**Hand-over after the visit to the line builder**

The customer builds assembly lines for makers of power supplies and electricity meters. Tall chokes and small capacitors are still pushed into the boards by hand there. They want a ceiling-hung SCARA robot with a two-spindle insertion head, so that the conveyor below stays clear. They would take 200 a year, all alike.

**Work**
- Choke: 32 mm tall, 40 g, on a plastic base 24 × 14 mm. Film capacitor: 7 × 4.5 mm, 7 mm high, 5 mm leads, under 1 g.
- Either part must pass over chokes already placed with 5 mm to spare.
- 150 N of insertion force at each spindle.
- Payload 10 kg, 5 kg a spindle, for later tools.
- Reach 600 mm to the midpoint between the spindles. Each spindle must also work to within 60 mm of the shoulder axis.
- Arm joints at 450°/s with light tools.

**Fitting in**
- The frame has two machined feet: four M10 bolts on 150 × 154 mm, and two 8 mm dowels 150 mm apart midway. The room between and above the feet is open.
- At most 260 mm above the feet's lower face, and 500 mm below it to the lowest lead with tools raised.
- At most 45 kg.
- 220 V, 1,450 W of motor power, air at 5 bar. The controller has its own cabinet.

**Running**
- Indoors, three shifts. No cable or hose outside the arms, and no grease on the boards.
- Stop category 1 to IEC 60204-1. No tool may sink without power, and no choke may fall without air.
- Wear parts are changed with the robot hanging.

**Cost:** €9,000 ex works without the cabinet, or they stay with hand work.

We have our own machining, sheet-metal and assembly shops. Outside we can call on foundries, moulders, extruders, printers, grinders, spring makers, platers and the usual drive suppliers.

---

**What the boards ask of the arm**

Two loads size the structure. Both spindles pressing at full reach push up with 300 N × 0.6 m = 180 N m at the shoulder. Swinging 10 kg at that reach adds 10 × 0.6² = 3.6 kg m² to the arm's own inertia. Gravity turns neither arm joint, so only the lifts need brakes.

**Standing the base up through the frame**

From the feet's lower face to the lowest lead is 446 mm. The base, with its motor and sockets, takes another 228 mm. Hung below the feet as well, it would make 674 mm against 500. So a 17 mm flange bolts up under the feet by two ears, and the housing rises between them.

**Links that fold under each other**

Links of 350 and 250 mm would also reach 600 mm, but the inner spindle could then come no nearer the axis than 122 mm. With 315 and 285 mm it comes to 52 mm. The second arm must therefore pass under the first. The arms are 56 mm apart and the long cover is 53 mm high, which leaves 3 mm.

**Hollow joints for the harness**

A motor on the joint axis would be simpler, but it would block the only way for cables inside the arms. Each motor stands beside its joint and drives a hollow strain-wave reducer by a T5 belt. Plastic sleeves of 27.5 and 24 mm bore carry the harness through.

| | Shoulder | Elbow |
|---|---|---|
| Reducer size, rated / peak | 32, 76 / 216 N m | 25, 39 / 98 N m |
| Motor | 750 W, 2.39 N m | 400 W, 1.27 N m |
| Ratio | 51 × 40/32 = 63.75 | 51 × 32/24 = 68 |
| Motor torque × ratio, before losses | 152 N m | 86 N m |
| Motor speed at 450°/s | 4,780 rpm | 5,100 rpm |

The reducers are the limit, not the motors. With 10 kg the controller holds the shoulder to 290°/s (5.06 rad/s). With the elbow square, the payload then puts 10 × 0.315 × 0.285 × 5.06² = 23 N m on the elbow. The arm and head bring that to about 39 N m by estimate, the elbow's rating. That leaves no margin, so the limit must be set anew from weighed parts.

Lip seals and O-rings close both reducers over the boards, but not the gap between the rings of their crossed-roller bearings, so the reducers are bought with these bearings sealed. Both joints turn past a full circle, so no simple lug can end their travel. Limits are in software, on absolute encoders.

**Two lifts, not one**

One lift for the whole head would save a motor. But both tools would then go down together, and the waiting part would strike the board or a part already placed. Each spindle gets its own lift.

A screw and spline cut on one shaft is the usual SCARA quill. With its nut at the arm's top, it would rise above it by the 50 mm stroke and a 30 mm rotary union, and the arms are only 56 mm apart. So an 8 mm ball screw stands 26 mm beside each 10 mm ball spline, and a carriage on a miniature rail joins them.

The stroke is 50 mm. The choke needs 48 mm to reach the board. A raised capacitor's leads then pass 6.3 mm over a placed choke.

A 100 W lift motor gives 2π × 0.32 / 0.010 = 201 N before losses, for 150 N. The 350 N peak makes 350 × 0.026 = 9.1 N m on the guide block, rated at 36. The 50 W roll motors give 0.16 × 8 × 28/16 = 2.2 N m. All six motors add up to 1,450 W.

**Holding a choke and a capacitor**

The choke is gripped by two jaws that a spring shuts and air opens, so it stays held when air fails. Air on the 14 mm piston gives 77 N against 49 N of compressed spring. Shut, the spring's 32 N less about 6 N of seal friction gives 13 × 17 / 38 = 5.8 N at each rubber pad. Ledges on the jaws bear on the choke's base and pass the 150 N, 75 N a side.

Jaws round a 7 × 4.5 mm capacitor would need room between its neighbours. A suction pad stays above the capacitor, 6 mm clear of the board, so a small ejector in the second tool makes vacuum from the same supply.

**One profile for both arms**

Cast arms would need two patterns, and machining as well. Instead both arms are cut from one 6063-T6 extrusion, 122 × 58 mm, so one die serves 400 arms a year. This is the main choice that the cost aim makes. Corner shelves 14 mm thick give the screws thread.

At the first arm's root, with the hatch counted as open, the section keeps about 750,000 mm⁴. The 180 N m then gives 180,000 × 32 / 750,000 = 8 MPa. Stiffness matters here, not strength.

**How the rest is made at 200 a year**

- Base housing and lid: 2 mm DC01 sheet, laser-cut and bent, with no tooling.
- Joint covers and spacers: turned C45. The bearing seats are ground.
- Head, deck, rail post and carriages: milled 6061-T6, since they hold the bearings and guides in line.
- End caps, two covers and the rear box: moulded ABS with 1° of draft or more on most walls; the caps' and covers' screw bosses are part of the moulding. The caps run to 800 a year. The covers and box, at 200 each, are the weakest case for a mould.
- Belt guard and hose holders: printed PA12.
- Reducers, motors, splines, screws, rails, valves and connectors: bought.

**Cables that twist and hoses that roll**

A service loop in the base spreads the shoulder's ±225°, and the run past the elbow motor its ±190°, to about 360° a metre at most. Leads to the head part at four connectors over a hatch, so that an arm belt can be drawn free once the hoses and any other leads through it are undone too. Each spindle's air hose makes an arch of 12 mm radius that rolls as the lift moves.

**Building and servicing it**

The shoulder reducer, motor and belt go on the flange first, then the first arm, the elbow and the second arm. Head and deck are built on the bench and located by dowels. Each ball nut is tightened with its lift up and each spindle housing with its lift down, so that screw and spline set their own places. Harness, housing, covers and tools follow. The lid, the hatches and the rear box come off with the robot hanging.

**Check against the brief**

| Target | Verdict |
|---|---|
| 600 mm reach | Met at the midpoint, 315 + 285. The inner spindle alone reaches 578 mm |
| Within 60 mm of the axis | Met, 52 mm at the worse spindle |
| 5 mm over placed chokes | Met, 6.3 mm at the worse part; only 2 mm of stroke is spare |
| 150 N a spindle | To be tested: the lift motors' rating allows it, but the spindle bearings and the head's deflection at full reach are not yet proved |
| 10 kg, 5 a spindle | To be tested, at reduced speed |
| 450°/s, light tools | Motors and ratios allow it, but arm and head alone then put about 16 × (450/290)² = 39 N m on the elbow, its whole rating. Its mean torque over a work cycle must be worked out; to be tested |
| Frame bolts and dowels | Positions match: 150 × 154 mm, dowels 150 mm apart. But both dowel holes are round and can bind if the frame's pitch is slightly off; one must become a slot |
| 260 mm above the feet's face | Met, 228 mm to the air fittings; the tubes must turn in the rest |
| 500 mm below | Met, 446 mm |
| 45 kg | 38 kg by estimate; to be weighed |
| 220 V, 1,450 W, 5 bar | Met: 750 + 400 + 2 × 100 + 2 × 50 = 1,450 W; at 5 bar the jaws open with 77 N against 55 N |
| Nothing outside the arms | Met for all cables and hoses |
| Three shifts | Not shown: the lives of reducers, belts, screws, harness and hoses have to be worked out from the duty cycle |
| No grease on the boards | Not met yet: both reducers are sealed, but the splines have no bellows. No robot may ship until each spline has one, hung from the spline nut's turning sleeve, as the tool's roll would wring one fixed to the head; only 11 mm is free between head and coupling with the tool raised, so the tools may have to hang lower, within the 54 mm left |
| Stop category 1 | Provided for in drives and cabinet; stopping time to be tested |
| No sinking, no dropped choke | Spring-applied brakes and spring-shut jaws; to be tested at 5 kg |
| Service while hanging | To be tried on the first robot; the lid's side screws need open room beside the feet |
| 200 a year, €9,000 | Not costed. Bought parts, tooling and shop hours must be priced and summed before release. The shared extrusion, bent base and printed small parts serve it |

Some points stay open. The arm joints have no hard stop, so a control fault could swing a loaded arm on and tear the 220 V leads. Before release each joint needs a trailing stop, a loose lug that is carried past the full circle and then caught; its room and its strength at full speed have to be worked out. The capacitor drops if air fails; the customer must be asked whether it may. The tall cover sweeps 4.5 mm above the feet's lower face, so the feet must stay within 180 mm of the shoulder axis for their first 10 mm of height. They must also clear the 126 mm wide housing and leave a key room to reach the lid's side screws, the lowest of which are 18 mm above the feet's lower face. The customer has yet to confirm the feet's outline.

design.py (build123d, millimetres) builds the pieces and their assembly, and ends with product, the parts list, where each made piece names the folder of its shop programs. Its other words: bodies: what moves as one, the first standing still; joins: how the copies of a body hold; joints: a tree, each at 0 in the pose drawn; stops: copies that meet at the end of a range; loops: pins that close a linkage; couples: gears, screws, belts and cables; springs: their two ends; cables: drawn only; order: each copy with the way it comes from, and how far; show: about six seconds of the product at work; stands: false if it is held, hung or bolted down; mounted: what a wall, door or bench holds; yearly: how many are made in a year; spec: the ratings, loads, sizes and flows of such a product; drives: what moves each axis; tools: tool points with their payload. Part 1 of 4:

FILE: design.py
"""Ceiling-hung SCARA, 600 mm reach, with a two-spindle insertion head."""

import functools
import math
from types import SimpleNamespace as Sizes

from build123d import *


# ---------------------------------------------------------------- standards
PITCH = {2.5: 0.45, 3: 0.5, 4: 0.7, 5: 0.8, 6: 1.0}  # ISO 261 coarse
CLEAR = {2.5: 2.9, 3: 3.4, 4: 4.5, 5: 5.5, 6: 6.6, 10: 11}  # ISO 273 medium
CAP_HEAD = {2.5: 4.5, 3: 5.5, 4: 7, 5: 8.5, 6: 10}  # ISO 4762
SUNK_HEAD = {2.5: 5.6, 3: 6.72}  # ISO 10642
CLINCH = {3: Sizes(hole=4.2, d=6.3, high=1.5)}
DRILL_POINT = 140
FIT, SLIDE = 0.04, 0.02  # clearance of a pilot, taken off the shaft; of a bought ring in its ground or fine-bored seat
PRESS = 0.06  # interference of a pressed spigot: twice its turned tolerance
TIGHT, SNUG = 0.02, 0.01  # interference of dowels and pins; of the thin inner rings on their ground seats (k5)
PROUD, WAVE = 0.3, 1.5  # a clamped pair of bearings, up to 0.24 narrow, stands out of its seat; fitted height of a wave washer
PLUG_IN = 0.2  # interference of a rubber plug or bumper
LEAD_IN = 0.5
SHEET, BEND = 2, 1.5  # steel sheet and its inner bend radius
SHEET_GAP, LID_HOLE = 0.5, 4  # room for the scatter of bends and for powder
DOWEL_TRAVEL = 0.5  # of a pair's second dowel each way in its slot
WALL, INSIDE_ROUND = 2.5, 1.25  # mouldings: the wall, and the radius in their inside corners
DRAFT, SHUT_OFF = 1, 3  # of a moulded wall; of an edge along which the mould's halves shut on each other

# ---------------------------------------------------------------- axes
LINK_1, LINK_2 = 315, 285
SHOULDER, ELBOW = 32.5, -89
SHOULDER_RANGE, ELBOW_RANGE, ROLL_RANGE = 225, 190, 360  # the second arm folds under the first and comes out on its other side
# With the board 48 below a raised choke's base, a raised capacitor's leads pass 6.3 over a placed choke, and a raised choke's 13.3.
STROKE, OVERTRAVEL = 50, 1  # the lifts' bumpers touch so far beyond each end of the stroke
TOOL_HEADING = -5
SERVO_WATTS, AIR_BAR, PUSH = 1450, 5, 150  # all six servos; the air supply; a spindle's insertion force in N

# ---------------------------------------------------------------- base
BASE = Sizes(half=63, front=-76, back=128, high=234, hem=28, lid_hem=11, lug=(21, 16), key_hole=5)
# The tall cover sweeps higher than the flange's top face, so the ears take a hanger that stays within 180 mm of the axis for its first 10 mm.
FLANGE = Sizes(half=86, ear=-56, thick=17, bolt_x=75, bolt_y=(-42, 112), dowel=8, dowel_y=35)  # four M10 and two dowels
HOUSING_SCREW_X, SHIM = 45, 14
LID_SCREW_Y, LID_SCREW_Z, LID_TOP_Y = (-56, 108), (35, 125, 215), (20, 80)
FITTING = Sizes(y=-20, small_x=-38.5, large_x=(-20, 0), thread=12)
FITTING_PLATE = Sizes(x=(-52, 14), half=22, thick=2, screw_x=(-43.5, 7.5), screw_y=16)
SOCKET = Sizes(x=40, z=180, long=96, wide=30, pitch=(86, 17.5), window=(74, 24), deep=16)  # size 16A housings, upright, 50 apart for their levers
BASE_BRACKET = Sizes(y=62, z=198, half=22, span=(178, 222), foot=22, screw=(12, 208))
SHELF = Sizes(half=57, y=(-68, 24), lift=60, thick=2, post_x=50, post_y=(-55, 12))
EARTH = Sizes(flange=(-52, 31), housing=(-50, 110), lid=(20, 140), arm=(0, -28), deck=(-182, 25))
EARTH_TAG = Sizes(d=9, thick=0.8, reach=6.5, barrel=10)
BATTERY_BOARD = Sizes(long=84, wide=38, y=-43, pitch=(76, 30), lift=8, plug=(26, 11), holder=(0, -5), peg=(23.24, 6, 2.6))
STAR_WASHER = Sizes(d=8, bore=4.3, thick=0.5, teeth=11)  # DIN 6798 A
BOARD = 1.6

# ---------------------------------------------------------------- servos and belts
# Flange, pilot, bolt circle and shaft are those of 80, 60 and 40 mm servos.
SERVO_750 = Sizes(side=80, pilot=70, circle=90, screw=6, flange=8, shaft=19, reach=35, key=6, gear=0, stator=84, brake=0, encoder=24, plug=8, plug_z=72)
SERVO_400 = Sizes(side=60, pilot=50, circle=70, screw=5, flange=6, shaft=14, reach=30, key=5, gear=0, stator=66, brake=0, encoder=22, plug=8, plug_z=44)
ROLL_SERVO = Sizes(side=40, pilot=30, circle=46, screw=4, flange=5, shaft=10, reach=23, key=3, gear=30, stator=77, brake=0, encoder=10, plug=6, plug_z=14.5)
LIFT_SERVO = Sizes(side=40, pilot=30, circle=46, screw=4, flange=5, shaft=8, reach=25, key=0, gear=0, stator=62, brake=29, encoder=10, plug=8, plug_z=80)
PLANETARY = Sizes(ratio=8, ring=30, z=(12, 28), sun=(6, 18))  # the roll servo's gear; sun: its diameter and its lower end
PLUG, SQUARE_NUT = Sizes(wide=20, high=13), Sizes(side=7, high=2.2)  # DIN 562 M4
T5 = Sizes(pitch=5, tooth=2.65, high=1.2, under=0.42, back=1.0, depth=1.95)  # DIN 7721; under: from the pitch line to the pulley's tips
T2_5 = Sizes(pitch=2.5, tooth=1.5, high=0.7, under=0.26, back=0.6, depth=1.0)
FLANK, TOOTH_PLAY = 20, 0.05  # of a belt's teeth; the least play of a tooth in its groove
# Set to a T5 groove's depth, this hob leaves the belt tooth's own flanks on 28 to 40 teeth: 2.7 to 2.8 apart at the tips, and 1.83 or more at the tooth's 1.78 wide end.
HOB = Sizes(module=1.5, angle=14.5)
PULLEY_750 = Sizes(belt=T5, teeth=32, wide=16, bore=19, key=6, hub=36, hub_long=7.5, screw=5, screw_long=6, drop=25.5)
PULLEY_400 = Sizes(belt=T5, teeth=24, wide=10, bore=14, key=5, hub=30, hub_long=7.5, screw=4, screw_long=6, drop=21.5)
PULLEY_ROLL = Sizes(belt=T5, teeth=16, wide=10, bore=10, key=3, hub=18, hub_long=6, screw=3, screw_long=4, drop=17)
PULLEY_LIFT = Sizes(belt=T2_5, teeth=30, wide=10, bore=8, key=0, hub=16, hub_long=6, screw=3, screw_long=4, drop=20.5)
PULLEY_SCREW = Sizes(belt=T2_5, teeth=30, wide=10, bore=6, key=0, hub=16, hub_long=6, screw=3, screw_long=5)
FLAT, ADJUST = 0.5, 1.5  # depth of a shaft's flat; travel of a motor each way in its slots

# ---------------------------------------------------------------- arm joints
# Rings and bolt circles are those of strain-wave units 32 and 25, whose hollow input shafts are made to order; z = 0 is the face that they hang from.
J1 = Sizes(cover_d=146, cover_t=9, ring_d=142, ring_t=20, spline_d=109, spline_t=12, out_d=115, out_t=9, spacer_t=13,
           outer_circle=132, inner_circle=100, arm_circle=77, screw=5, ring_screw=40, out_screw=40, cup=80, hat=116, out_pilot=87, boss=68,
           shaft=45, bore=35, bearing=58, seal=55, sleeve=(33, 27.5), sleeve_tip=31, pulley_circle=40, teeth=40, belt=340, servo=SERVO_750, pulley=PULLEY_750,
           seat=17, rail=(14, 30), rail_y=48, plate=(84, 112, 8), plate_screw=(6, 45), servo_screw=16, pulley_screw=22, jack=(4, 20))
J2 = Sizes(cover_d=114, cover_t=8, ring_d=110, ring_t=16, spline_d=85, spline_t=8, out_d=90, out_t=9, spacer_t=15,
           outer_circle=102, inner_circle=77, arm_circle=69, screw=4, ring_screw=35, out_screw=35, cup=61, hat=89, out_pilot=66, boss=60,
           shaft=40, bore=29, bearing=52, seal=50, sleeve=(28, 24), sleeve_tip=26.4, pulley_circle=35, teeth=32, belt=280, servo=SERVO_400, pulley=PULLEY_400,
           seat=14, rail=(9, 21), rail_y=34.5, plate=(64, 78, 7), plate_screw=(5, 35), servo_screw=12, pulley_screw=16, jack=(3, 10))
INNER_PROUD = 2  # the crossed-roller bearing's inner ring stands out of its outer one
RATIO = 51  # 50 : 1 sets, with the circular spline as the output
RING_SCREWS, OUT_SCREWS, PULLEY_SCREWS, RAIL_PITCH = 12, 16, 4, 40
SPIGOT, BOSS, BOSS_DOWN, HAT, CUP_WALL = 1.5, 5, 3.5, 3, 0.6
INPUT_BEARING, SEAL, CORD = 7, 4, 1.5  # 6809 C3 and 6808 C3, lip seals, O-rings
SLEEVE_FLANGE, PULLEY_RECESS = 2, 2
ARM_PILOT, ARM_DOWEL, ARM_SCREW_ANGLES = (44, 6), (5, 10, 67.5), (-45, -22.5, 22.5, 45)  # dowel: size, length, angle
GUARD = Sizes(r=(28, 31), back=-35, roof=(30.5, 33), foot=(41, 17, 4), screw=(36, 11), post=4, comb=(32.5, 39), comb_z=(43, 48), play=0.4)

# ---------------------------------------------------------------- arms
ARM = Sizes(half=61, high=58, side_r=70, corner_r=7, tip=68, root=(77, 69))
VOID = Sizes(wall=8, side=6, shelf=14, low=29.5, top=33.2)
CAP = Sizes(thick=8, round=4, wall=3, panel=4, top=36.5, low=28.5, drop=13, screws=((41, 20), (34.5, -20)), sink=8.5, seat=3.5)
HATCH = Sizes(half=33.5, x=((-57, 44), (-44, 74), (90, 190)), lap=10, side_lap=4.5, thick=3, screw_y=22, gap=0.3)  # under each root, and in the first arm's middle
LAMP_X, PANEL_HOLE = -46, 12.4
TIE, GROMMET = Sizes(thick=1.3, wide=4.8), Sizes(bore=25.6, lip=1.5, neck=(28, 5.5))
BRACKET = Sizes(x=(100, 62), half=47, tongue=27, z=27, top=43, hole=30, foot=18, screw=(11, 42), seat=6)
CONNECTOR_PLATE = Sizes(x=160, top=45, half=32.5, shoulder=23.5, notch=(14, 15))
CONNECTOR = Sizes(y=20, z=(25, 38), wide=(18, 15), high=8, plug=16, tail=10, barb=0.5)  # power below, signals above
TALL_COVER = Sizes(back=-125, front=61, half=43, plinth=12.5, step=15.5, foot=(-122, 58.5), high=84.5, heel=(-107, 3), crown=-53,
                   brow=(43, 68), belly=(52, 45), nose_r=4, lean=2.5, screw_x=(-117.5, 53.5), screw_y=36, scoop=6.5, crease=(-25, 42, 54, 66))
LONG_COVER = Sizes(back=-212, front=68, half=47, plinth=8, step=10, foot=(-208, 63), high=53, heel=(-187, 7), crown=-70,
                   brow=(38, 47.5), belly=(53.5, 27), nose_r=10, lean=4, screw_x=(-202, 51), screw_y=40, scoop=4.5, crease=(-43, 25, 34, 42))
COVER = Sizes(inset=2.5, corner=4, edge=3, bulge=1.8, seat=3.5, sink=6.2)
MOTOR_BAY = Sizes(x=(-112, 43), half=39.5)  # in the first arm, from the elbow
HEAD_BAY = Sizes(x=(-60, 45.5), floor_x=44, half=41)  # in the second arm, from the head
SERVO_BAY = Sizes(x=(-186, -72), floor_x=(-189, -70), half=41.5, tongue=(-197, 11), floor_tongue=(-177, 7), leads=(-116, 47))

# ---------------------------------------------------------------- head; z = 0 is the second arm's underside
HEAD = Sizes(d=128, high=88, round=3, flange=6, flange_front=(65, 33), flange_side=(44, 62), pad=27, blend=10.5,
             pad_x=17.5, pad_z=(-5, -58), pad_low=-83, edge_x=33.5, port=13, port_z=-65, port_angle=118.5)
HEAD_INSIDE = Sizes(r=26, floor=-45.5, window=(47, -30), window_x=-30.5, back=-60, screw=(54, 22), dowel=(4, 12), lip=33, bracket_screw=(11, -13))
DISC = Sizes(d=106, thick=3, chamfer=2, circle=80, hole=11.5, relief=0.8)
REAR_BOX = Sizes(back=-193, half=50, deep=50, round=6, lean=3.5, notch=(-55, -11, -23.5), front=-41.5, post_x=(-181, -120))
OFFSET = 23.5  # the spindles stand on two corners of a square about the head's centre
SPLINE = Sizes(d=10, bore=4, low=-110, seat=8, nut=(21, 47), key=(4, 1.5), groove=1)  # the long nut
SLEEVE = Sizes(d=25, bearing=(37, 7), shoulder=28.6, belly=32, bore=12, top=-36.5, circle=17.5, screw=2.5, teeth=28, pulley_bore=11)  # 6805 bearings
ROLL_BRACKET = Sizes(z=-21.5, thick=6, back=-126, half=41, upright=10, top=-1)
SERVO_Y, ROLL_BELTS, LIFT_BELT = 20.5, (355, 260), 380  # stock lengths
DECK = Sizes(x=(-197, 55), half=41, thick=18, relief=9, sunk=4, room=1.5, nose=24, tail=(28, -183), notch=(-182, 11),
             screws=((49.5, 12), (-66, 36), (-191, 21)), seat=4, dowel_x=(49.5, -66), driver=6.2)
# A spindle's hose makes an arch of 12 radius between its holder and the union, and rolls through a slot in the deck half as far as the spindle drops.
# The fixed leg has 28 of straight above its holder; it gives up 25.5 to the lower stop and 27.3 with the bumper squeezed.
HOSE = Sizes(d=4, legs=((41.5, -7), (-48, 23.5)), arch=98, slot=6)
HOLDER = Sizes(wide=6.6, y=(-22, 4), high=6, screw_y=(-10, -18), grip=0.2, flare=(5.4, 1.5))
POST = Sizes(half=37, thick=12, low=-31.5, groove=1.5, room=0.3, screw_x=9, dowel=(4, 12), dowel_x=19)
# Screw and spindle stand 26 apart, so the 350 N peak makes 9.1 N m on a block that bears 36.
RAIL = Sizes(x=28, wide=12, high=8, long=107, pitch=25, sink=4.5, block=(27, 13, 45.4), under=3, block_z=46.5, holes=(20, 20), thread=3.5)  # size 12 miniature guide with the long block
BALL_SCREW = Sizes(beside=26, d=8, lead=10, low=-31.5, journal=6, bearing=(17, 6), nut=(18, 20), flange=4)  # 706A bearings, which take 1 kN of thrust
CARRIAGE = Sizes(z=(29, 51), step=45, ear=61, side=30, grip=13, float=0.3)  # float: of nut and spindle housing each way, until their screws are tight
SPINDLE_HOUSING = Sizes(size=(27, 30), low=24.5, pitch=(20, 23), bearing=(19, 6), bore=15.5)  # 719/8 A bearings
BUMPER = Sizes(d=22, bore=15, long=12)  # 90 Shore A; gives 3.5 under 5 kg at full speed, and no metal meets within 5 above and 4.8 below
RETAINER = Sizes(size=(22, 30), pitch=(14, 22), thick=3, hole=14)  # the ball nut's flange has the same holes
SPINDLE_NUT = Sizes(thread=8, pitch=1, nose=(11, 1.5), body=(13, 4.5))
SCREW_NUT = Sizes(thread=6, pitch=0.75, nose=(9, 2.5), body=(11.5, 3.2))
THREAD_UNDER = 1  # a lock nut's thread runs on under the bearing
UNION = Sizes(d=12, high=30, hexagon=(10, 5), stem=14, socket=12)
VALVE = Sizes(y=27, long=42, wide=10, high=16, pitch=26, inlet=5, exhaust=12)  # on the second arm's hatch
VALVE_BOARD = Sizes(x=-95, long=62, wide=38, pitch=34, lift=20, plug_y=11)

# ---------------------------------------------------------------- tools; z = 0 is the coupling's underside
TOOL_Z = -119
COUPLING = Sizes(d=22, long=17, groove=3.5, socket=8, slit=1, screw_z=(13, 4.5), seat=5.2, notch=(2.8, 0.7))  # slit, screws and notches
SHANK = Sizes(long=9, bore=3, ring=(4.5, 1), seat=(6.7, 0.7))
VACUUM = Sizes(d=26.5, collar=(10, 3.5), neck=7, cone=10, top=-12, low=-52, ring=3, nose=(10, 7.3), flower_z=-22.5, flower=(4, 10, 1.6), flower_deep=3, label=(12, -36))
VACUUM_INSIDE = Sizes(spigot=(16, 4.5), recess=5.5, seat=-19.5, ejector=(6, 10), seals=(-13, -18.5), outlet=4, duct=(6, 3), pad=(9.8, 2, 4), nest=1)
CYLINDER = Sizes(collar=(9.5, 2.6), cone=4.6, d=21.5, flange=(35, 3.8), low=-17.3, bore=14, screw_x=14, vent=(2, 215))  # vent: its size and heading
PISTON = Sizes(top=-5, head=3.2, groove=11.35, stop=9.2, rod=6.5, tongue=1.5, tongue_z=-21.6, pin_z=-26.7, stroke=2.6)
YOKE = Sizes(half=6, bar=3, pivot=(17, -25.4), eye=4.2, window=13, slot_z=-21.5)
JAW = Sizes(thick=5, lever=1.7, lap=7.5, top=-22.6, eye=3.8, arch=-30, inner=(17.6, -47.5), outer=(21, -46), waist=(18.4, -35), tip=(12, -61.6, -65), pad=1)
JAW_FACE = Sizes(flute=(9.5, -27.5), flute_size=(5.5, 1.4, 0.5), flute_angle=-35, dimples=((17.8, -39.5), (18.8, -42.5)), dimple=(1.2, 1))  # in one flank
JAW_FOOT = Sizes(wide=14, top=-58.5, ankle=(15.2, -57.2), ledge=11.1, gap=0.2, pad=(13, 3))
JAW_SPRING = Sizes(wire=1.2, d=13, coils=2, free=13.7)  # shot-peened, ends closed and ground: solid at 4.8, and 6.1 long with the jaws open; 32 N shut, 49 N open
PIN, LEVER_PIN = 2.5, 6
TOROID = Sizes(d=31.6, hole=14.2, thick=12, z=-49.4, base=(24, 14, 4.2), leads=18.4, turns=36, gap=(0.5, 0.6))
CAPACITOR = Sizes(wide=7, thick=4.5, high=7, leads=5, lead_long=5)

# ---------------------------------------------------------------- lanes of the harness
# Each lane is (diameter, toward the arm's tip, sideways) in the hollow joints; those of the air, rolls and lifts stand on both sides, A at -y and B at +y.
LANES = {"air": (6, 0, 8.7), "roll power": (4.5, 5.4, 7), "roll encoder": (3.5, 8.4, 3.8), "lift power": (4.5, -5.4, 7), "lift encoder": (3.5, -8.6, 3.4),
         "exhaust": (4, -3, 0), "signals": (3.5, 3, 0), "J2 power": (5, 10, 0), "J2 encoder": (3.5, 0, -3.3), "lamp": (2.5, -11, 0),
         "arm earth": (2.5, -4.2, 10.5), "deck earth": (2.5, 0, 3.3)}
# Past the J2 motor: its place (y, z) in the arm's side, where it turns in and where it rises (x from the elbow), the height of its arch, and its sides.
PAST_J2 = {"lift encoder": ((43, 32), -33, -22, 128, (-1, 1)), "lift power": ((43, 27), -31, -15, 123, (-1, 1)), "exhaust": ((43, 21.5), -20, -6, 129, (1,)),
           "signals": ((43, 21.5), -20, -6, 129, (-1,)), "deck earth": ((43, 17), -10, 2, 124, (1,)), "roll power": ((49.5, 24), -3, 15, 128, (-1, 1)),
           "roll encoder": ((49.5, 29), 6, 22, 127, (-1, 1)), "air": ((49.5, 18.5), 6, 30, 121, (-1, 1))}
COIL = [(0, 38, 198), (44, -2, 196), (44, -56, 188), (-44, -56, 160), (-44, 10, 142), (6, 10, 132), (0, 0, 92)]  # the corners of the service loop in the base

# ---------------------------------------------------------------- sizes that follow from the others
UP, DOWN = (0, 0, 1), (0, 0, -1)
PLUS_X, MINUS_X, PLUS_Y, MINUS_Y = (1, 0, 0), (-1, 0, 0), (0, 1, 0), (0, -1, 0)
CUT = Mode.SUBTRACT


def tan(degrees):
    return math.tan(math.radians(degrees))


def polar(r, degrees):
    return r * math.cos(math.radians(degrees)), r * math.sin(math.radians(degrees))


def ring(d, count, z, first=0, at=(0, 0)):
    """Evenly spaced spots on a circle."""
    return [(at[0] + x, at[1] + y, z) for x, y in (polar(d / 2, first + 360 * k / count) for k in range(count))]


def grid(xs, ys, z):
    return [(x, y, z) for x in xs for y in ys]


def both(size, about=0):
    return about - size, about + size


def level(spots, z):
    return [(x, y, z) for x, y, _ in spots]


def pitch_radius(belt, teeth):
    return teeth * belt.pitch / (2 * math.pi)


def tip_radius(belt, teeth):
    return pitch_radius(belt, teeth) - belt.under


def stock_groove(belt, teeth, r):
    """Half the angle, in radians, of a groove that has the form of the belt's tooth, and its play."""
    return math.asin(((belt.tooth + TOOTH_PLAY) / 2 - (tip_radius(belt, teeth) - r) * tan(FLANK)) / r)


def hob_shift(belt, teeth):
    """Sets the hob so that it cuts a belt's grooves to their depth."""
    return (tip_radius(belt, teeth) - belt.depth) / HOB.module - teeth / 2 + 1.25


def hobbed_groove(belt, teeth, r, backlash):
    """Half the angle, in radians, of the groove that the hob leaves at this radius."""
    pitch_r, space = HOB.module * teeth / 2, HOB.module * (math.pi / 2 - 2 * hob_shift(belt, teeth) * tan(HOB.angle)) + backlash
    involute = lambda r: math.tan(a := math.acos(min(1, pitch_r * math.cos(math.radians(HOB.angle)) / r))) - a
    return space / 2 / pitch_r + involute(r) - involute(pitch_r)


def hob_backlash(belt, teeth):
    """Opens the grooves until the belt's tooth has its play over its whole height."""
    radii = [tip_radius(belt, teeth) - belt.high * k / 4 for k in range(5)]
    return math.ceil(100 * HOB.module * teeth * max(stock_groove(belt, teeth, r) - hobbed_groove(belt, teeth, r, 0) for r in radii)) / 100


def centres(belt, length, small, large):
    """The distance between two pulleys that a belt of this length spans."""
    free = length - belt.pitch * (small + large) / 2
    step = pitch_radius(belt, large) - pitch_radius(belt, small)
    return (free + math.sqrt(free ** 2 - 8 * step ** 2)) / 4


def servo_spot(wheel, length, pulley, teeth):
    """Where a head servo stands behind the wheel that it drives."""
    y = math.copysign(SERVO_Y, wheel[1])
    return wheel[0] - math.sqrt(centres(pulley.belt, length, pulley.teeth, teeth) ** 2 - (wheel[1] - y) ** 2), y


def riser_y(name):
    """Where a line stands in the belt guard's comb: far enough in for the notch's lips to keep it."""
    return GUARD.comb[0] + 0.35 * LANES[name][0]


for j in (J1, J2):
    j.hat_z = -j.cover_t
    j.ring_z = j.hat_z - j.ring_t
    j.seam_z = j.ring_z - INNER_PROUD
    j.out_z = j.ring_z - j.spline_t
    j.spacer_z = j.out_z - j.out_t
    j.arm_z = j.spacer_z - j.spacer_t
    j.plate_z = j.seat + j.rail[1]
    j.servo_z = j.plate_z + j.plate[2]
    j.belt_z = j.servo_z - j.pulley.drop
    j.pulley_z = both(j.pulley.wide / 2 + 1, j.belt_z)
    j.shaft_top = j.pulley_z[0] + PULLEY_RECESS
    j.sleeve_top = j.pulley_z[1] + 5
    j.span = centres(T5, j.belt, j.pulley.teeth, j.teeth)
    j.race = j.spline_d + 1
    j.pulley_bore = j.sleeve_tip + 1
    j.sleeve_flange = j.seal + 6
    j.top_bearing_z = j.hat_z - SPIGOT
    j.low_bearing_z = j.out_z + SPIGOT - INPUT_BEARING
    j.ring_spots = ring(j.outer_circle, RING_SCREWS, j.ring_z, 15)
    j.out_spots = ring(j.inner_circle, OUT_SCREWS, j.arm_z + j.screw + 0.5, 180 / OUT_SCREWS)
    j.arm_spots = [(*polar(j.arm_circle / 2, side + angle), 0) for side in (0, 180) for angle in ARM_SCREW_ANGLES]
    j.dowel_spot = [(*polar(j.arm_circle / 2, ARM_DOWEL[2]), 0)]
    j.pulley_spots = ring(j.pulley_circle, PULLEY_SCREWS, j.pulley_z[1], 45)
    j.servo_spots = ring(j.servo.circle, 4, j.plate[2], 45)
    j.slot_spots = grid(both(RAIL_PITCH / 2), both(j.rail_y), j.plate[2])
    j.jack_spots = [(j.plate[0] / 2, y, j.plate[2] / 2) for y in both(j.rail_y)]
    j.grooves = [(pilot / 2 + 0.3, pilot / 2 + 0.3 + 1.4 * CORD) for pilot in (j.hat, j.out_pilot)]
GROOVE_DEPTH = 0.76 * CORD

GUARD_SCREWS = grid([GUARD.screw[0]], both(GUARD.screw[1]), VOID.wall + GUARD.foot[2])
CAP_SCREWS = [(side * x, y, CAP.seat) for x, y in CAP.screws for side in (-1, 1)]
ARM_ENDS = [(-root, link + ARM.tip) for root, link in zip(ARM.root, (LINK_1, LINK_2))]
HATCH_SCREWS = [grid((back - HATCH.lap / 2, front + HATCH.lap / 2), both(HATCH.screw_y), 0) for back, front in HATCH.x]
BRACKET_FEET = grid([BRACKET.screw[0]], both(BRACKET.screw[1]), 0)
CONNECTOR_SPOTS = [grid([0], both(CONNECTOR.y), z) for z in CONNECTOR.z]
J2_RAIL_SCREWS = grid(both(RAIL_PITCH / 2, LINK_1 - J2.span), both(J2.rail_y), J2.seat)
J1_RAIL_SCREWS = grid(both(J1.rail_y), both(RAIL_PITCH / 2, J1.span), J1.seat)
for c in (TALL_COVER, LONG_COVER):
    c.screws = grid(c.screw_x, both(c.screw_y), COVER.seat)

HOUSING_SCREWS = [[(x, y, FLANGE.thick / 2) for x in both(HOUSING_SCREW_X)] for y in (BASE.front, BASE.back)]
LID_SIDE_SCREWS = [(BASE.half, y, z) for y in LID_SCREW_Y for z in LID_SCREW_Z]
LID_TOP_SCREWS = grid([-BASE.half + BASE.lug[0] - 7], LID_TOP_Y, BASE.high)
FITTING_Z = BASE.high + FITTING_PLATE.thick
FITTING_SPOTS = grid([FITTING.small_x, *FITTING.large_x], [FITTING.y], FITTING_Z)
FITTING_SCREWS = grid(FITTING_PLATE.screw_x, both(FITTING_PLATE.screw_y, FITTING.y), FITTING_Z)
SOCKET_SCREWS = [(x, BASE.back, z) for middle in both(SOCKET.x) for x in both(SOCKET.pitch[1] / 2, middle) for z in both(SOCKET.pitch[0] / 2, SOCKET.z)]
BASE_BRACKET_SCREWS = [(x, BASE.back, BASE_BRACKET.screw[1]) for x in both(BASE_BRACKET.screw[0])]
KEY_HOLES = [(x, BASE.back, J1.plate_z + J1.plate[2] / 2) for x in both(J1.rail_y)]
SHELF_Z = FLANGE.thick + SHELF.lift
SHELF_POSTS = grid(both(SHELF.post_x), SHELF.post_y, FLANGE.thick)
BATTERY_SCREWS = grid(both(BATTERY_BOARD.pitch[0] / 2), both(BATTERY_BOARD.pitch[1] / 2), BOARD)
BATTERY_POSTS = [(x, BATTERY_BOARD.y + y, SHELF.thick) for x, y, _ in BATTERY_SCREWS]

SPINDLES = [(OFFSET, -OFFSET), (-OFFSET, OFFSET)]  # A, B
SCREWS = [(OFFSET - BALL_SCREW.beside, -OFFSET), (BALL_SCREW.beside - OFFSET, OFFSET)]
ROLL_SPOTS = [servo_spot(at, belt, PULLEY_ROLL, SLEEVE.teeth) for at, belt in zip(SPINDLES, ROLL_BELTS)]
LIFT_SPOTS = [servo_spot(at, LIFT_BELT, PULLEY_LIFT, PULLEY_SCREW.teeth) for at in SCREWS]
ROLL_SCREWS = [s for x, y in ROLL_SPOTS for s in ring(ROLL_SERVO.circle, 2, ROLL_BRACKET.z - ROLL_BRACKET.thick, math.copysign(135, y), (x, y))]
LIFT_SCREWS = [s for x, y in LIFT_SPOTS for s in ring(LIFT_SERVO.circle, 2, DECK.thick, math.copysign(135, y), (x, y))]
ROLL_BELT_Z = ROLL_BRACKET.z - PULLEY_ROLL.drop
POST_TOP = ARM.high + DECK.relief
LIFT_BELT_Z = POST_TOP + PULLEY_LIFT.drop
HEAD_SCREWS = grid(both(HEAD_INSIDE.screw[0]), both(HEAD_INSIDE.screw[1]), 0)
HEAD_DOWELS = grid(both(HEAD_INSIDE.screw[0])[::-1], [0], 0)
BRACKET_BOLTS = [(HEAD_INSIDE.back, y, HEAD_INSIDE.bracket_screw[1]) for y in both(HEAD_INSIDE.bracket_screw[0])]
PAD_PLUGS = [grid(both(HEAD.pad_x), [y], HEAD.pad_low) for y in both(HEAD.flange_side[1])]  # set screws blank each pad's lowest threads
PORT_REACH = HEAD.d / 2 - math.hypot(OFFSET, OFFSET) + 1.5
DISC_SCREWS = ring(DISC.circle, 4, -DISC.thick)
BEARING_LIP_Z = HEAD_INSIDE.floor - 2
SLEEVE_BEARING_Z = (-HEAD.high, BEARING_LIP_Z - WAVE - SLEEVE.bearing[1])
SPINDLE_PULLEY_Z = both(PULLEY_ROLL.wide / 2 + 1, ROLL_BELT_Z)
SLEEVE_SCREWS = ring(SLEEVE.circle, 4, SPINDLE_PULLEY_Z[1], 45)
DECK_SCREWS = [(x, side * y, DECK.thick) for x, y in DECK.screws for side in (-1, 1)]
DECK_DOWELS = grid(DECK.dowel_x, [0], 0)
POST_SCREWS, POST_DOWELS = grid(both(POST.screw_x), [0], DECK.thick), grid(both(POST.dowel_x), [0], DECK.relief)
RAIL_HOLES = [POST.low + RAIL.pitch * (k + 0.5) for k in range(4)]
RAIL_Y = POST.thick / 2 - POST.groove
BLOCK_X, BLOCK_Y = RAIL.x + OFFSET, RAIL_Y + RAIL.block[1] - OFFSET  # the middle of the guide block's face, from the spindle
BLOCK_SCREWS = [(x, z) for x in both(RAIL.holes[0] / 2) for z in both(RAIL.holes[1] / 2, RAIL.block_z)]
CARRIAGE_SCREWS = [(BLOCK_X + x, BLOCK_Y + CARRIAGE.grip, z) for x, z in BLOCK_SCREWS]
CARRIAGE_STEP_X, EAR_X = SPINDLE_HOUSING.size[0] / 2 + 2 * CARRIAGE.float, BLOCK_X - RAIL.block[0] / 2
SPINDLE_HOUSING_SCREWS = grid(both(SPINDLE_HOUSING.pitch[0] / 2), both(SPINDLE_HOUSING.pitch[1] / 2), CARRIAGE.z[1])
RETAINER_SCREWS = grid(both(RETAINER.pitch[0] / 2), both(RETAINER.pitch[1] / 2), 0)
SCREW_SHOULDER, SPINDLE_SHOULDER = ARM.high + DECK.sunk - PROUD, CARRIAGE.step - 2 * SPINDLE_HOUSING.bearing[1]
SCREW_NUT_Z, SCREW_PULLEY_Z = SCREW_SHOULDER + 2 * BALL_SCREW.bearing[1], LIFT_BELT_Z - PULLEY_SCREW.wide / 2 - 1.5
SPINDLE_TOP = CARRIAGE.step + SPINDLE_NUT.nose[1] + SPINDLE_NUT.body[1]
BUMPER_Z = (CARRIAGE.z[1] + OVERTRAVEL, SPINDLE_PULLEY_Z[1] + STROKE + OVERTRAVEL)  # the carriage meets the upper one, in the deck; the lower one meets the spindle pulley
HOLDER_SCREWS = grid([0], HOLDER.screw_y, -HOLDER.high)
VALVE_SCREWS = grid(both(VALVE.pitch / 2), both(VALVE.y), 0)
VALVE_BOARD_POSTS = grid(both(VALVE_BOARD.pitch / 2, VALVE_BOARD.x), [0], DECK.thick)
BOX_FLOOR = WALL - REAR_BOX.deep
CLAMP_SCREWS = [(COUPLING.seat, d / 2 - COUPLING.notch[1] + 1.6, z) for d, z in zip((SPLINE.d, COUPLING.socket), COUPLING.screw_z)]  # 0.1 off the notches' floors
LEDGE_Z = JAW.tip[1] + JAW_FOOT.gap
EJECTOR_TOP = VACUUM_INSIDE.seat + VACUUM_INSIDE.ejector[1]
PISTON_TOP = PISTON.top - 0.4
PISTON_GROOVE = (PISTON.groove, both(1, PISTON_TOP - PISTON.head / 2))
SPRING_FITTED = PISTON_TOP - PISTON.head - CYLINDER.low
PAD_Z = VACUUM.low - VACUUM.ring - VACUUM.nose[1]
CAPACITOR_Z = PAD_Z - VACUUM_INSIDE.pad[1] + VACUUM_INSIDE.nest
FLANGE_Z = 2 * ARM.high - J1.arm_z - J2.arm_z - TOOL_Z - CAPACITOR_Z + CAPACITOR.high + CAPACITOR.lead_long  # puts the lowest lead on z = 0


# ---------------------------------------------------------------- sketches and features
def outline(points):
    """A closed outline through (x, y), or (x, y, radius) at a rounded corner."""
    flat = [p[:2] for p in points]
    if sum(a[0] * b[1] - b[0] * a[1] for a, b in zip(flat, flat[1:] + flat[:1])) < 0:
        flat.reverse()
    with BuildSketch() as sketch:
        Polygon(*flat, align=None)
        for x, y, radius in (p for p in points if len(p) == 3):
            fillet(sketch.vertices().sort_by_distance((x, y, 0))[0], radius)
    return sketch.sketch


def rectangle(x, y, radius=0):
    corners = [(x[0], y[0]), (x[1], y[0]), (x[1], y[1]), (x[0], y[1])]
    return outline([(*c, radius) for c in corners] if radius else corners)


def mirrored(points):
    """An outline's points on the +y side, followed by their mirror images."""
    return [*points, *((x, -y, *r) for x, y, *r in reversed(points))]


def slots(spots, d, travel):
    with BuildSketch() as sketch:
        with Locations(*[s[:2] for s in spots]):
            SlotCenterToCenter(2 * travel, d)
    return sketch.sketch


def hexagon(flats):
    with BuildSketch() as sketch:
        RegularPolygon(flats / 2, 6, major_radius=False)
    return sketch.sketch


def half_section(points):
    """Half of a turned section through (r, z), or (r, z, chamfer)."""
    corners = []
    for before, here, after in zip(points[-1:] + points[:-1], points, points[1:] + points[:1]):
        at = Vector(here[:2])
        if len(here) == 3:
            corners += [tuple(at + (Vector(other[:2]) - at).normalized() * here[2])[:2] for other in (before, after)]
        else:
            corners.append(here)
    return Plane.XZ * outline(corners)


def pad(sketch, low, high, plane=Plane.XY, mode=Mode.ADD, taper=0):
    extrude(plane.offset(low) * sketch, amount=high - low, dir=plane.z_dir, taper=taper, mode=mode)


def rod(d, low, high, at=(0, 0), mode=Mode.ADD):
    with Locations((*at, (low + high) / 2)):
        Cylinder(d / 2, high - low, mode=mode)


def tube(outer, inner, low, high, mode=Mode.ADD):
    revolve(Plane.XZ * rectangle((inner / 2, outer / 2), (low, high)), Axis.Z, mode=mode)


def facing(spots, way):
    return [Location(Plane(origin=spot, z_dir=way)) for spot in spots]


@functools.cache
def hole_shape(steps, point):
    """The room of a hole down from z = 0: (diameter, depth) corners, ending flat or in the drill's point."""
    d, depth = steps[-1]
    tip = depth + point * d / 2 / tan(DRILL_POINT / 2)
    with BuildPart() as hole:
        revolve(half_section([(0, 0), *((d / 2, -z) for d, z in steps), (0, -tip)]), Axis.Z)
    return hole.part


HOLE_TABLE = []  # the holes cut so far, as a drawing lists them


def holes(spots, way, steps, point=False, kind="stepped"):
    """Holes that open toward way at each spot."""
    shape = hole_shape(tuple(steps), point)
    HOLE_TABLE.append(Sizes(kind=kind, spots=spots, way=way, steps=steps, blind=point, shape=shape))
    with Locations(*facing(spots, way)):
        add(shape, mode=CUT)


def drilled(spots, way, d, depth, blind=False):
    holes(spots, way, [(d, 0), (d, depth)], blind, "drilled")


def counterbored(spots, way, size, seat, depth):
    wide = CAP_HEAD[size] + 0.7
    holes(spots, way, [(wide, 0), (wide, seat), (CLEAR[size], seat), (CLEAR[size], depth)], kind="counterbored")


def countersunk(spots, way, size, depth):
    holes(spots, way, [(SUNK_HEAD[size], 0), (CLEAR[size], (SUNK_HEAD[size] - CLEAR[size]) / 2), (CLEAR[size], depth)], kind="countersunk")


def tapped(spots, way, size, depth, through=False):
    """Threads; blind ones are drilled two pitches deeper."""
    core = size - PITCH[size]
    holes(spots, way, [(size, 0), (size, depth), *([] if through else [(core, depth), (core, depth + 2 * PITCH[size])])], not through, "tapped")


def reamed(spots, way, d, depth, through=False):
    """Holes for pins, with a lead-in."""
    pilot = round(d - 0.2, 1)
    holes(spots, way, [(d + 0.4, 0), (d, 0.2), (d, depth), *([] if through else [(pilot, depth), (pilot, depth + 0.6)])], not through, "reamed")


def bored(spots, way, d, depth, beyond=None):
    """Seats with a lead-in; beyond is the (diameter, depth) of the hole behind their shoulder."""
    holes(spots, way, [(d + 2 * LEAD_IN, 0), (d, LEAD_IN), (d, depth), *([(beyond[0], depth), beyond] if beyond else [])], kind="bored")


def pulley_outline(belt, teeth, hobbed=False):
    """A timing pulley's rim, with zero-gap grooves."""
    tip, step = tip_radius(belt, teeth), 360 / teeth
    radii = (tip, tip - belt.depth / 2, tip - belt.depth) if hobbed else (tip, tip - belt.depth)
    flank = [(r, math.degrees(hobbed_groove(belt, teeth, r, hob_backlash(belt, teeth)) if hobbed else stock_groove(belt, teeth, r))) for r in radii]
    with BuildSketch() as sketch:
        with BuildLine():
            for k in range(teeth):
                down, up = ([polar(r, k * step + way * gap) for r, gap in flank] for way in (-1, 1))
                for side in (down, up):
                    (ThreePointArc if hobbed else Line)(*side)
                Line(down[-1], up[-1])
                ThreePointArc(up[0], polar(tip, (k + 0.5) * step), polar(tip, (k + 1) * step - flank[0][1]))
        make_face()
    return sketch.sketch


# ---------------------------------------------------------------- base
def flange_outline():
    tongue, front, back = BASE.half - SHEET - SHEET_GAP, BASE.front + SHEET, BASE.back - SHEET - SHEET_GAP
    half = [(tongue, front, 2), (tongue, FLANGE.ear, 4.5), (FLANGE.half, FLANGE.ear, 1), (FLANGE.half, back, 1)]
    return outline([*half, *((-x, y, r) for x, y, r in reversed(half))])


def make_base_flange():
    top = FLANGE.thick
    with BuildPart() as flange:
        pad(flange_outline(), 0, top)
        bored([(0, 0, 0)], DOWN, J1.boss, top)
        tapped(level(J1.ring_spots, top), UP, J1.screw, top, through=True)
        drilled(grid(both(FLANGE.bolt_x), FLANGE.bolt_y, top), UP, CLEAR[10], top)
        reamed(grid(both(FLANGE.bolt_x), [FLANGE.dowel_y], 0), DOWN, FLANGE.dowel, top, through=True)
        tapped(J1_RAIL_SCREWS, UP, J1.plate_screw[0], 9)
        tapped([*SHELF_POSTS, (*EARTH.flange, top)], UP, 4, 10)
        for spots, way, inset in zip(HOUSING_SCREWS, (MINUS_Y, PLUS_Y), (SHEET, SHEET + SHEET_GAP)):
            tapped([(x, y - way[1] * inset, z) for x, y, z in spots], way, 4, 8)
    return flange.part


def make_base_housing():
    """Left wall, front and back, with hems that carry the lid."""
    left, right, top, outer = -BASE.half, BASE.half - SHEET, BASE.high - SHEET, BEND + SHEET
    front, back = BASE.front, BASE.back
    section = outline([(right, front + BASE.hem), (right, front, outer), (left, front, outer), (left, back, outer), (right, back, outer),
                       (right, back - BASE.hem), (right - SHEET, back - BASE.hem), (right - SHEET, back - SHEET, BEND), (left + SHEET, back - SHEET, BEND),
                       (left + SHEET, front + SHEET, BEND), (right - SHEET, front + SHEET, BEND), (right - SHEET, front + BASE.hem)])
    hem = outline([(left, top - outer), (left, top, outer - 0.001), (left + BASE.lid_hem, top), (left + BASE.lid_hem, top - SHEET),
                   (left + SHEET, top - SHEET, BEND - 0.001), (left + SHEET, top - outer)])
    with BuildPart() as housing:
        pad(section, 0, top)
        for x, start in (((left, left + outer), FLANGE.ear - 5), ((right - outer, right), front)):  # the walls clear the flange's ears
            pad(rectangle(x, (start, back)), 0, FLANGE.thick + SHEET_GAP, mode=CUT)
            pad(rectangle(x, (front, back)), top - outer, top, mode=CUT)
        pad(hem, -back + 2 * outer, -front - 2 * outer, Plane.XZ)
        for y in LID_TOP_Y:
            pad(rectangle((left + BASE.lid_hem, left + BASE.lug[0]), both(BASE.lug[1] / 2, y)), top - SHEET, top)
        for spots, way in zip(HOUSING_SCREWS, (MINUS_Y, PLUS_Y)):
            drilled(spots, way, CLEAR[4], SHEET)
        drilled([(right, y, z) for _, y, z in LID_SIDE_SCREWS], PLUS_X, CLINCH[3].hole, SHEET)
        drilled(level(LID_TOP_SCREWS, top), UP, CLINCH[3].hole, SHEET)
        drilled(SOCKET_SCREWS, PLUS_Y, CLINCH[3].hole, SHEET)
        drilled([(EARTH.housing[0], back, EARTH.housing[1])], PLUS_Y, 4, SHEET)
        drilled(KEY_HOLES, PLUS_Y, BASE.key_hole, SHEET)  # a key reaches the belt's jack screws here
        drilled(BASE_BRACKET_SCREWS, PLUS_Y, CLEAR[3], SHEET)
        for x in both(SOCKET.x):
            pad(rectangle(both(SOCKET.window[1] / 2, x), both(SOCKET.window[0] / 2, SOCKET.z), 2), -back, SHEET - back, Plane.XZ, CUT)
    return housing.part


def make_base_lid():
    """Top and right wall; it comes off for service."""
    right, top = BASE.half, BASE.high
    section = outline([(-right, top), (right, top, BEND + SHEET), (right, 0), (right - SHEET, 0), (right - SHEET, top - SHEET, BEND), (-right, top - SHEET)])
    with BuildPart() as lid:
        pad(section, -BASE.back, -BASE.front, Plane.XZ)
        pad(rectangle((right - SHEET, right), (FLANGE.ear - 5, BASE.back)), 0, FLANGE.thick + SHEET_GAP, mode=CUT)
        pad(rectangle((FITTING.small_x - 9, FITTING.large_x[1] + 10), both(10, FITTING.y), 3), top - SHEET, top, mode=CUT)
        drilled(LID_SIDE_SCREWS, PLUS_X, LID_HOLE, SHEET)
        drilled(LID_TOP_SCREWS, UP, LID_HOLE, SHEET)
        drilled([(right, *EARTH.lid)], PLUS_X, 4, SHEET)
        drilled(level(FITTING_SCREWS, top), UP, CLINCH[3].hole, SHEET)
    return lid.part


def make_fitting_plate():
    thick = FITTING_PLATE.thick
    with BuildPart() as plate:
        pad(rectangle(FITTING_PLATE.x, both(FITTING_PLATE.half, FITTING.y), 3), 0, thick)
        drilled(level(FITTING_SPOTS, thick), UP, PANEL_HOLE, thick)
        drilled(level(FITTING_SCREWS, thick), UP, CLEAR[3], thick)
    return plate.part


def make_base_bracket():
    """Stands off the back wall and holds the head of the harness's service loop"""
    b, wall, outer = BASE_BRACKET, BASE.back - SHEET, BEND + SHEET
    low, top = b.span
    section = outline([(b.y, low), (b.y, top, outer), (wall, top, outer), (wall, top - b.foot), (wall - SHEET, top - b.foot),
                       (wall - SHEET, top - SHEET, BEND), (b.y + SHEET, top - SHEET, BEND), (b.y + SHEET, low)])
    with BuildPart() as bracket:
        pad(section, -b.half, b.half, Plane.YZ)
        drilled([(0, b.y, b.z)], MINUS_Y, BRACKET.hole, SHEET)
        drilled([(x, wall, z) for x, _, z in BASE_BRACKET_SCREWS], PLUS_Y, CLINCH[3].hole, SHEET)
    return bracket.part


def make_base_shelf():
    """Guides the harness into the J1 sleeve, and carries the battery board"""
    with BuildPart() as shelf:
        pad(rectangle(both(SHELF.half), SHELF.y, 4), 0, SHELF.thick)
        rod(BRACKET.hole, 0, SHELF.thick, mode=CUT)
        drilled(level(SHELF_POSTS, SHELF.thick), UP, CLEAR[4], SHELF.thick)
        drilled(BATTERY_POSTS, UP, CLINCH[3].hole, SHELF.thick)
    return shelf.part


def make_battery_board():
    with BuildPart() as board:
        pad(rectangle(both(BATTERY_BOARD.long / 2), both(BATTERY_BOARD.wide / 2)), 0, BOARD)
        drilled(BATTERY_SCREWS, UP, 3.2, BOARD)
        (x, y), (along, across, peg) = BATTERY_BOARD.holder, BATTERY_BOARD.peg
        drilled([(x - along, y + across, BOARD), (x + along, y - across, BOARD)], UP, peg, BOARD)
    return board.part


# ---------------------------------------------------------------- arm joints, for j = J1 or J2
def make_input_cover(j):
    """The upper bearing slides in it against a wave washer, and the seal goes in from outside; its boss and spigot centre the reducer."""
    bore, seat, seal = (j.bearing + SLIDE) / 2, j.top_bearing_z + INPUT_BEARING + WAVE, j.seal / 2
    with BuildPart() as cover:
        revolve(half_section([(seal, BOSS, LEAD_IN), ((j.boss - FIT) / 2, BOSS, LEAD_IN), ((j.boss - FIT) / 2, 0), (j.cover_d / 2, 0, 0.3), (j.cover_d / 2, j.hat_z, 0.3),
                              ((j.hat - FIT) / 2, j.hat_z), ((j.hat - FIT) / 2, j.top_bearing_z, 0.3), (bore, j.top_bearing_z, LEAD_IN),
                              (bore, seat), (seal - 1, seat), (seal - 1, BOSS - SEAL), (seal, BOSS - SEAL)]), Axis.Z)
        tube(2 * j.grooves[0][1], 2 * j.grooves[0][0], j.hat_z, j.hat_z + GROOVE_DEPTH, CUT)
        drilled(level(j.ring_spots, 0), UP, CLEAR[j.screw], j.cover_t)
    return cover.part


def make_output_cover(j):
    """The lower bearing stands on its shoulder, and the seal goes in from outside."""
    top, low = j.out_z + SPIGOT, j.spacer_z - BOSS_DOWN
    bore, seat, seal = (j.bearing + SLIDE) / 2, j.low_bearing_z, j.seal / 2
    with BuildPart() as cover:
        revolve(half_section([(seal, low, LEAD_IN), ((j.boss - FIT) / 2, low, LEAD_IN), ((j.boss - FIT) / 2, j.spacer_z), (j.out_d / 2, j.spacer_z, 0.4), (j.out_d / 2, j.out_z, 0.4),
                              ((j.out_pilot - FIT) / 2, j.out_z), ((j.out_pilot - FIT) / 2, top, 0.3), (bore, top, LEAD_IN),
                              (bore, seat), (seal - 1, seat), (seal - 1, low + SEAL), (seal, low + SEAL)]), Axis.Z)
        tube(2 * j.grooves[1][1], 2 * j.grooves[1][0], j.out_z - GROOVE_DEPTH, j.out_z, CUT)
        drilled(level(j.out_spots, j.out_z), UP, CLEAR[j.screw], j.out_t)
    return cover.part


def make_output_spacer(j):
    """Screwed up into the reducer; the arm is screwed to it from inside."""
    recess, low, pilot = j.spacer_z - BOSS_DOWN - 0.2, j.arm_z - ARM_PILOT[1], (ARM_PILOT[0] - FIT) / 2
    pocket = j.spacer_z - BOSS_DOWN - SLEEVE_FLANGE
    with BuildPart() as spacer:
        revolve(half_section([(j.sleeve[1] / 2, low, 2), (pilot, low, 0.8), (pilot, j.arm_z), (j.out_d / 2, j.arm_z, 0.3), (j.out_d / 2, j.spacer_z, 0.4),
                              (j.boss / 2, j.spacer_z, LEAD_IN), (j.boss / 2, recess), (j.sleeve_flange / 2, recess, 0.3), (j.sleeve_flange / 2, pocket),
                              (j.sleeve[1] / 2, pocket, 0.3)]), Axis.Z)
        counterbored(level(j.out_spots, j.arm_z), DOWN, j.screw, j.screw + 0.5, j.spacer_t)
        tapped(level(j.arm_spots, j.arm_z), DOWN, 6, j.spacer_t, through=True)
        reamed(level(j.dowel_spot, j.arm_z), DOWN, ARM_DOWEL[0] - TIGHT, ARM_DOWEL[1] / 2)
    return spacer.part


def make_cable_sleeve(j):
    """Keeps the harness off the wave generator"""
    outer, inner, neck = j.sleeve[0] / 2, j.sleeve[1] / 2, j.spacer_z - BOSS_DOWN
    rim, low, tip, step = j.sleeve_flange / 2 - 0.05, neck - SLEEVE_FLANGE, j.sleeve_tip / 2, j.shaft_top - 1
    with BuildPart() as sleeve:
        revolve(half_section([(inner, low, 0.5), (rim, low, 0.3), (rim, neck), (outer, neck), (outer, step), (tip, step),
                              (tip, j.sleeve_top, 0.3), (inner, j.sleeve_top, 0.5)]), Axis.Z)
    return sleeve.part

def make_input_pulley(j):
    """T5 pulley on the end of the hollow wave generator"""
    low, top = j.pulley_z
    with BuildPart() as pulley:
        pad(pulley_outline(T5, j.teeth, hobbed=True), low, top)
        revolve(half_section([(0, low), (j.shaft / 2 + LEAD_IN, low), (j.shaft / 2, low + LEAD_IN), (j.shaft / 2, j.shaft_top),
                              (j.pulley_bore / 2, j.shaft_top), (j.pulley_bore / 2, top), (0, top)]), Axis.Z, mode=CUT)
        drilled(j.pulley_spots, UP, CLEAR[3], top - j.shaft_top)
    return pulley.part


def motor_plate_outline(j):
    return rectangle(both(j.plate[0] / 2), both(j.plate[1] / 2), 2)


def make_motor_plate(j):
    """Slides along x in its slots; two jack screws tension the belt"""
    long, _, thick = j.plate
    with BuildPart() as plate:
        pad(motor_plate_outline(j), 0, thick)
        bored([(0, 0, thick)], UP, j.servo.pilot, thick)
        tapped(j.servo_spots, UP, j.servo.screw, thick, through=True)
        pad(slots(j.slot_spots, CLEAR[j.plate_screw[0]], ADJUST), 0, thick, mode=CUT)
        tapped(j.jack_spots, PLUS_X, j.jack[0], (long - RAIL_PITCH) / 2 - ADJUST - 1, through=True)
    return plate.part


def make_motor_rail(j):
    wide, high = j.rail
    with BuildPart() as rail:
        pad(rectangle(both(RAIL_PITCH / 2 + 10), both(wide / 2)), 0, high)
        drilled(grid(both(RAIL_PITCH / 2), [0], high), UP, CLEAR[j.plate_screw[0]], high)
    return rail.part


def guard_outline(r):
    with BuildSketch() as sketch:
        Circle(r)
        add(rectangle((GUARD.back, 0), both(r)))
    return sketch.sketch


def make_belt_guard():
    """Hoods the J2 pulley and belt; its two combs guide each line where it rises beside them, and leave it free to twist and slide"""
    g = GUARD
    (inner, outer), (under, roof), (nose, half, sole), (edge, side), (low, top) = g.r, g.roof, g.foot, g.comb, g.comb_z
    with BuildPart() as guard:
        pad(guard_outline(outer), VOID.shelf, roof)
        pad(rectangle((inner - g.post, nose), both(half + g.post), 2), VOID.wall, VOID.wall + sole)
        pad(rectangle((inner - 2 * g.post, outer), both(half + g.post)), VOID.wall + sole, VOID.shelf + g.post)
        pad(guard_outline(inner), VOID.wall, under, mode=CUT)
        rod(J2.sleeve_tip + 1, under, roof, mode=CUT)
        for way in (-1, 1):
            span = lambda *ys: sorted(way * y for y in ys)
            pad(rectangle((g.back, g.back + g.post), span(outer - 2 * g.post, outer)), roof, low)
            pad(rectangle((nose - 2 * g.post, nose - 2), span(half, half + g.post)), VOID.wall + sole, low)
            pad(outline([(x, way * y, *r) for x, y, *r in ((g.back, outer - 2 * g.post), (g.back + g.post, outer - 2 * g.post), (g.back + g.post, edge, 2), (nose - 1.5 * g.post, edge),
                                                         (nose - 2 * g.post, half), (nose - 2, half), (nose - 2, side, 3), (g.back, side, 3))]), low, top)
        for name, (_, _, x, _, ways) in PAST_J2.items():
            drilled([(x, way * riser_y(name), top) for way in ways], UP, LANES[name][0] + g.play, top - low)
        drilled(GUARD_SCREWS, UP, CLEAR[3], sole)
    return guard.part


# ---------------------------------------------------------------- arms
def arm_outline(inset=0):
    """The beam's outside about its middle: flat above and below, bulged at the sides."""
    with BuildSketch() as sketch:
        Rectangle(2 * ARM.half, ARM.high - 2 * inset)
        for x in both(ARM.side_r - ARM.half):
            with Locations((x, 0)):
                Circle(ARM.side_r - inset, mode=Mode.INTERSECT)
        fillet([v for v in sketch.vertices() if abs(v.Y) > 1], ARM.corner_r - inset)
    return sketch.sketch


def arm_void():
    """The hollow, with a shelf in each corner for screws"""
    side, floor, shelf = ARM.half - VOID.side, ARM.high / 2 - VOID.wall, ARM.high / 2 - VOID.shelf
    half = [(VOID.low, -floor, 2), (VOID.low, -shelf, 0.5), (side - 1, -shelf, 2), (side + 0.3, 0, 40), (side - 1, shelf, 2), (VOID.top, shelf, 1), (VOID.top, floor, 0.8)]
    return outline([*half, *((-x, y, r) for x, y, r in reversed(half))])


def hatch_opening(k):
    return rectangle(HATCH.x[k], both(HATCH.half), 8.5)


def hatch_outline(k, gap=0):
    back, front = HATCH.x[k]
    return rectangle((back - HATCH.lap + gap, front + HATCH.lap - gap), both(HATCH.half + HATCH.side_lap - gap), 8.5 - gap)


def cut_hatchway(k):
    pad(hatch_opening(k), 0, VOID.shelf, mode=CUT)
    pad(hatch_outline(k), 0, HATCH.thick, mode=CUT)
    tapped(level(HATCH_SCREWS[k], HATCH.thick), DOWN, 3, VOID.wall - HATCH.thick, through=True)


def bay(x, half, tongue=None):
    """An opening in an arm's wall, with a tongue at its back for cables."""
    corners = [(x[1], half, 4.5), (x[0], half, 4.5)]
    return outline(mirrored(corners + ([(x[0], tongue[1], 2), (tongue[0], tongue[1], 4.5)] if tongue else [])))


def beam(k):
    """What both arms share: the extrusion, its root, the hatch, the threads for caps and the counterbored holes for the harness bracket."""
    (back, front), top, j = ARM_ENDS[k], ARM.high, (J1, J2)[k]
    with BuildPart() as arm:
        pad(Pos(0, top / 2) * arm_outline(), back, front, Plane.YZ)
        pad(Pos(0, top / 2) * arm_void(), back, front, Plane.YZ, CUT)
        bored([(0, 0, top)], UP, ARM_PILOT[0], VOID.wall)
        drilled(level(j.arm_spots, top), UP, CLEAR[6], VOID.wall)
        reamed(level(j.dowel_spot, top), UP, ARM_DOWEL[0], ARM_DOWEL[1] / 2 + 0.5)
        cut_hatchway(k)
        counterbored(shifted(BRACKET_FEET, BRACKET.x[k], 0), DOWN, 3, BRACKET.seat, VOID.shelf)
        for x, way in ((back, MINUS_X), (front, PLUS_X)):
            tapped([(x, y, top / 2 + z) for y, z, _ in CAP_SCREWS], way, 4, 10)
    return arm.part


def shifted(spots, x, z):
    return [(a + x, b, z) for a, b, _ in spots]


def motor_bay():
    return Pos(LINK_1, 0) * bay(MOTOR_BAY.x, MOTOR_BAY.half)


def roof_bays():
    return [Pos(LINK_2, 0) * sketch for sketch in (bay(HEAD_BAY.x, HEAD_BAY.half), bay(SERVO_BAY.x, SERVO_BAY.half, SERVO_BAY.tongue))]


def floor_bays():
    """The roll servos' leads drop through the wide part, the lift servos' through the two lobes behind."""
    (back, front), half, (tip, tongue), (widens, wide) = SERVO_BAY.floor_x, SERVO_BAY.half, SERVO_BAY.floor_tongue, SERVO_BAY.leads
    servos = outline(mirrored([(front, wide, 4.5), (widens, wide, 4.5), (widens - 8, half, 4.5), (back, half, 4.5), (back, tongue, 4.5), (tip, tongue, 2)]))
    return [Pos(LINK_2, 0) * sketch for sketch in (bay(both(HEAD_BAY.floor_x), HEAD_BAY.half), servos)]


def dowel_slot(pair, d):
    """The front dowel of a pair stands in a reamed hole; the rear one only clocks, in a slot along the line between them"""
    return slots(shifted(pair[1:], LINK_2, 0), d + FIT, DOWEL_TRAVEL)


def make_first_arm():
    top = ARM.high
    with BuildPart() as arm:
        add(beam(0))
        pad(motor_bay(), top - VOID.shelf, top, mode=CUT)
        bored([(LINK_1, 0, 0)], DOWN, J2.boss, VOID.shelf)
        tapped(shifted(J2.ring_spots, LINK_1, 0), DOWN, J2.screw, VOID.shelf, through=True)
        tapped(J2_RAIL_SCREWS, UP, J2.plate_screw[0], 8.5)
        tapped(shifted(TALL_COVER.screws, LINK_1, top), UP, 3, 7.5)
        tapped([(*EARTH.arm, top)], UP, 4, VOID.wall, through=True)
        tapped(shifted(GUARD_SCREWS, LINK_1, 0), DOWN, 3, VOID.wall, through=True)
        cut_hatchway(2)
        counterbored(shifted(BRACKET_FEET, CONNECTOR_PLATE.x, 0), DOWN, 3, BRACKET.seat, VOID.shelf)
    return arm.part


def make_second_arm():
    top = ARM.high
    with BuildPart() as arm:
        add(beam(1))
        for sketch in roof_bays():
            pad(sketch, top - VOID.shelf, top, mode=CUT)
        for sketch in floor_bays():
            pad(sketch, 0, VOID.shelf, mode=CUT)
        drilled(shifted(HEAD_SCREWS, LINK_2, 0), DOWN, CLEAR[5], VOID.wall)
        drilled(shifted(HEAD_SCREWS[2:], LINK_2, top), UP, CAP_HEAD[5] + 1, VOID.wall)  # the front screws go in through these
        reamed(shifted(HEAD_DOWELS[:1], LINK_2, 0), DOWN, HEAD_INSIDE.dowel[0], VOID.wall, through=True)
        pad(dowel_slot(HEAD_DOWELS, HEAD_INSIDE.dowel[0]), 0, VOID.wall, mode=CUT)
        tapped(shifted(DECK_SCREWS, LINK_2, top), UP, 4, VOID.shelf, through=True)
        reamed(shifted(DECK_DOWELS[:1], LINK_2, top), UP, POST.dowel[0], VOID.wall, through=True)
        pad(dowel_slot(DECK_DOWELS, POST.dowel[0]), top - VOID.wall, top, mode=CUT)
        tapped(shifted(LONG_COVER.screws, LINK_2, top), UP, 3, 7.5)
        tapped([(LINK_2 + REAR_BOX.post_x[0], 0, 0)], DOWN, 4, VOID.wall, through=True)
    return arm.part


def make_hatch(k):
    """The first arm's carries the lamp and the second arm's the valves; the middle one shuts in a tie and the connectors"""
    with BuildPart() as hatch:
        pad(hatch_outline(k, HATCH.gap), 0, HATCH.thick)
        countersunk(HATCH_SCREWS[k], DOWN, 3, HATCH.thick)
        if k == 0:
            rod(PANEL_HOLE, 0, HATCH.thick, (LAMP_X, 0), CUT)
        if k == 1:
            countersunk(VALVE_SCREWS, DOWN, 3, HATCH.thick)
    return hatch.part


def cross_plate(top):
    """Stands across the arm on its two shelves; z = 0 is the arm's underside."""
    outer, foot = BEND + SHEET, VOID.shelf
    section = outline([(0, top), (0, foot, outer), (BRACKET.foot, foot), (BRACKET.foot, foot + SHEET), (SHEET, foot + SHEET, BEND), (SHEET, top)])
    with BuildPart() as plate:
        pad(section, -BRACKET.half, BRACKET.half, Plane.XZ)
        pad(rectangle((0, BRACKET.foot), both(BRACKET.tongue + 3)), foot, foot + outer, mode=CUT)
        pad(rectangle(both(BRACKET.tongue), both(BRACKET.hole / 2 + 3, BRACKET.z), 2), 0, SHEET, Plane.YZ)
        drilled(level(BRACKET_FEET, foot), DOWN, CLINCH[3].hole, SHEET)
    return plate.part


def make_harness_bracket():
    """Carries the tied grommet at which a joint's twist ends"""
    with BuildPart() as bracket:
        add(cross_plate(BRACKET.top))
        drilled([(SHEET, 0, BRACKET.z)], PLUS_X, BRACKET.hole, SHEET)
    return bracket.part


def make_connector_plate():
    """The harness parts here; the J2 leads pass through its notch and the air hoses over its shoulders"""
    p, (notch, floor) = CONNECTOR_PLATE, CONNECTOR_PLATE.notch
    with BuildPart() as plate:
        add(cross_plate(p.top))
        pad(rectangle(both(notch / 2), (floor, 2 * p.top), notch / 2 - 1), 0, SHEET, Plane.YZ, CUT)
        for y in ((p.half, ARM.half), (-ARM.half, -p.half)):
            pad(rectangle(y, (p.shoulder, 2 * p.top), 3), 0, SHEET, Plane.YZ, CUT)
        for wide, spots in zip(CONNECTOR.wide, CONNECTOR_SPOTS):
            for _, y, z in spots:
                pad(rectangle(both(wide / 2 + 0.1, y), both(CONNECTOR.high / 2 + 0.1, z)), 0, SHEET, Plane.YZ, CUT)
    return plate.part


def cap_slab(inset, high):
    with BuildPart() as slab:
        pad(arm_outline(inset), 0, high - inset, taper=DRAFT)
        fillet(slab.edges().group_by(Axis.Z)[-1], CAP.round - inset)
    return slab.part
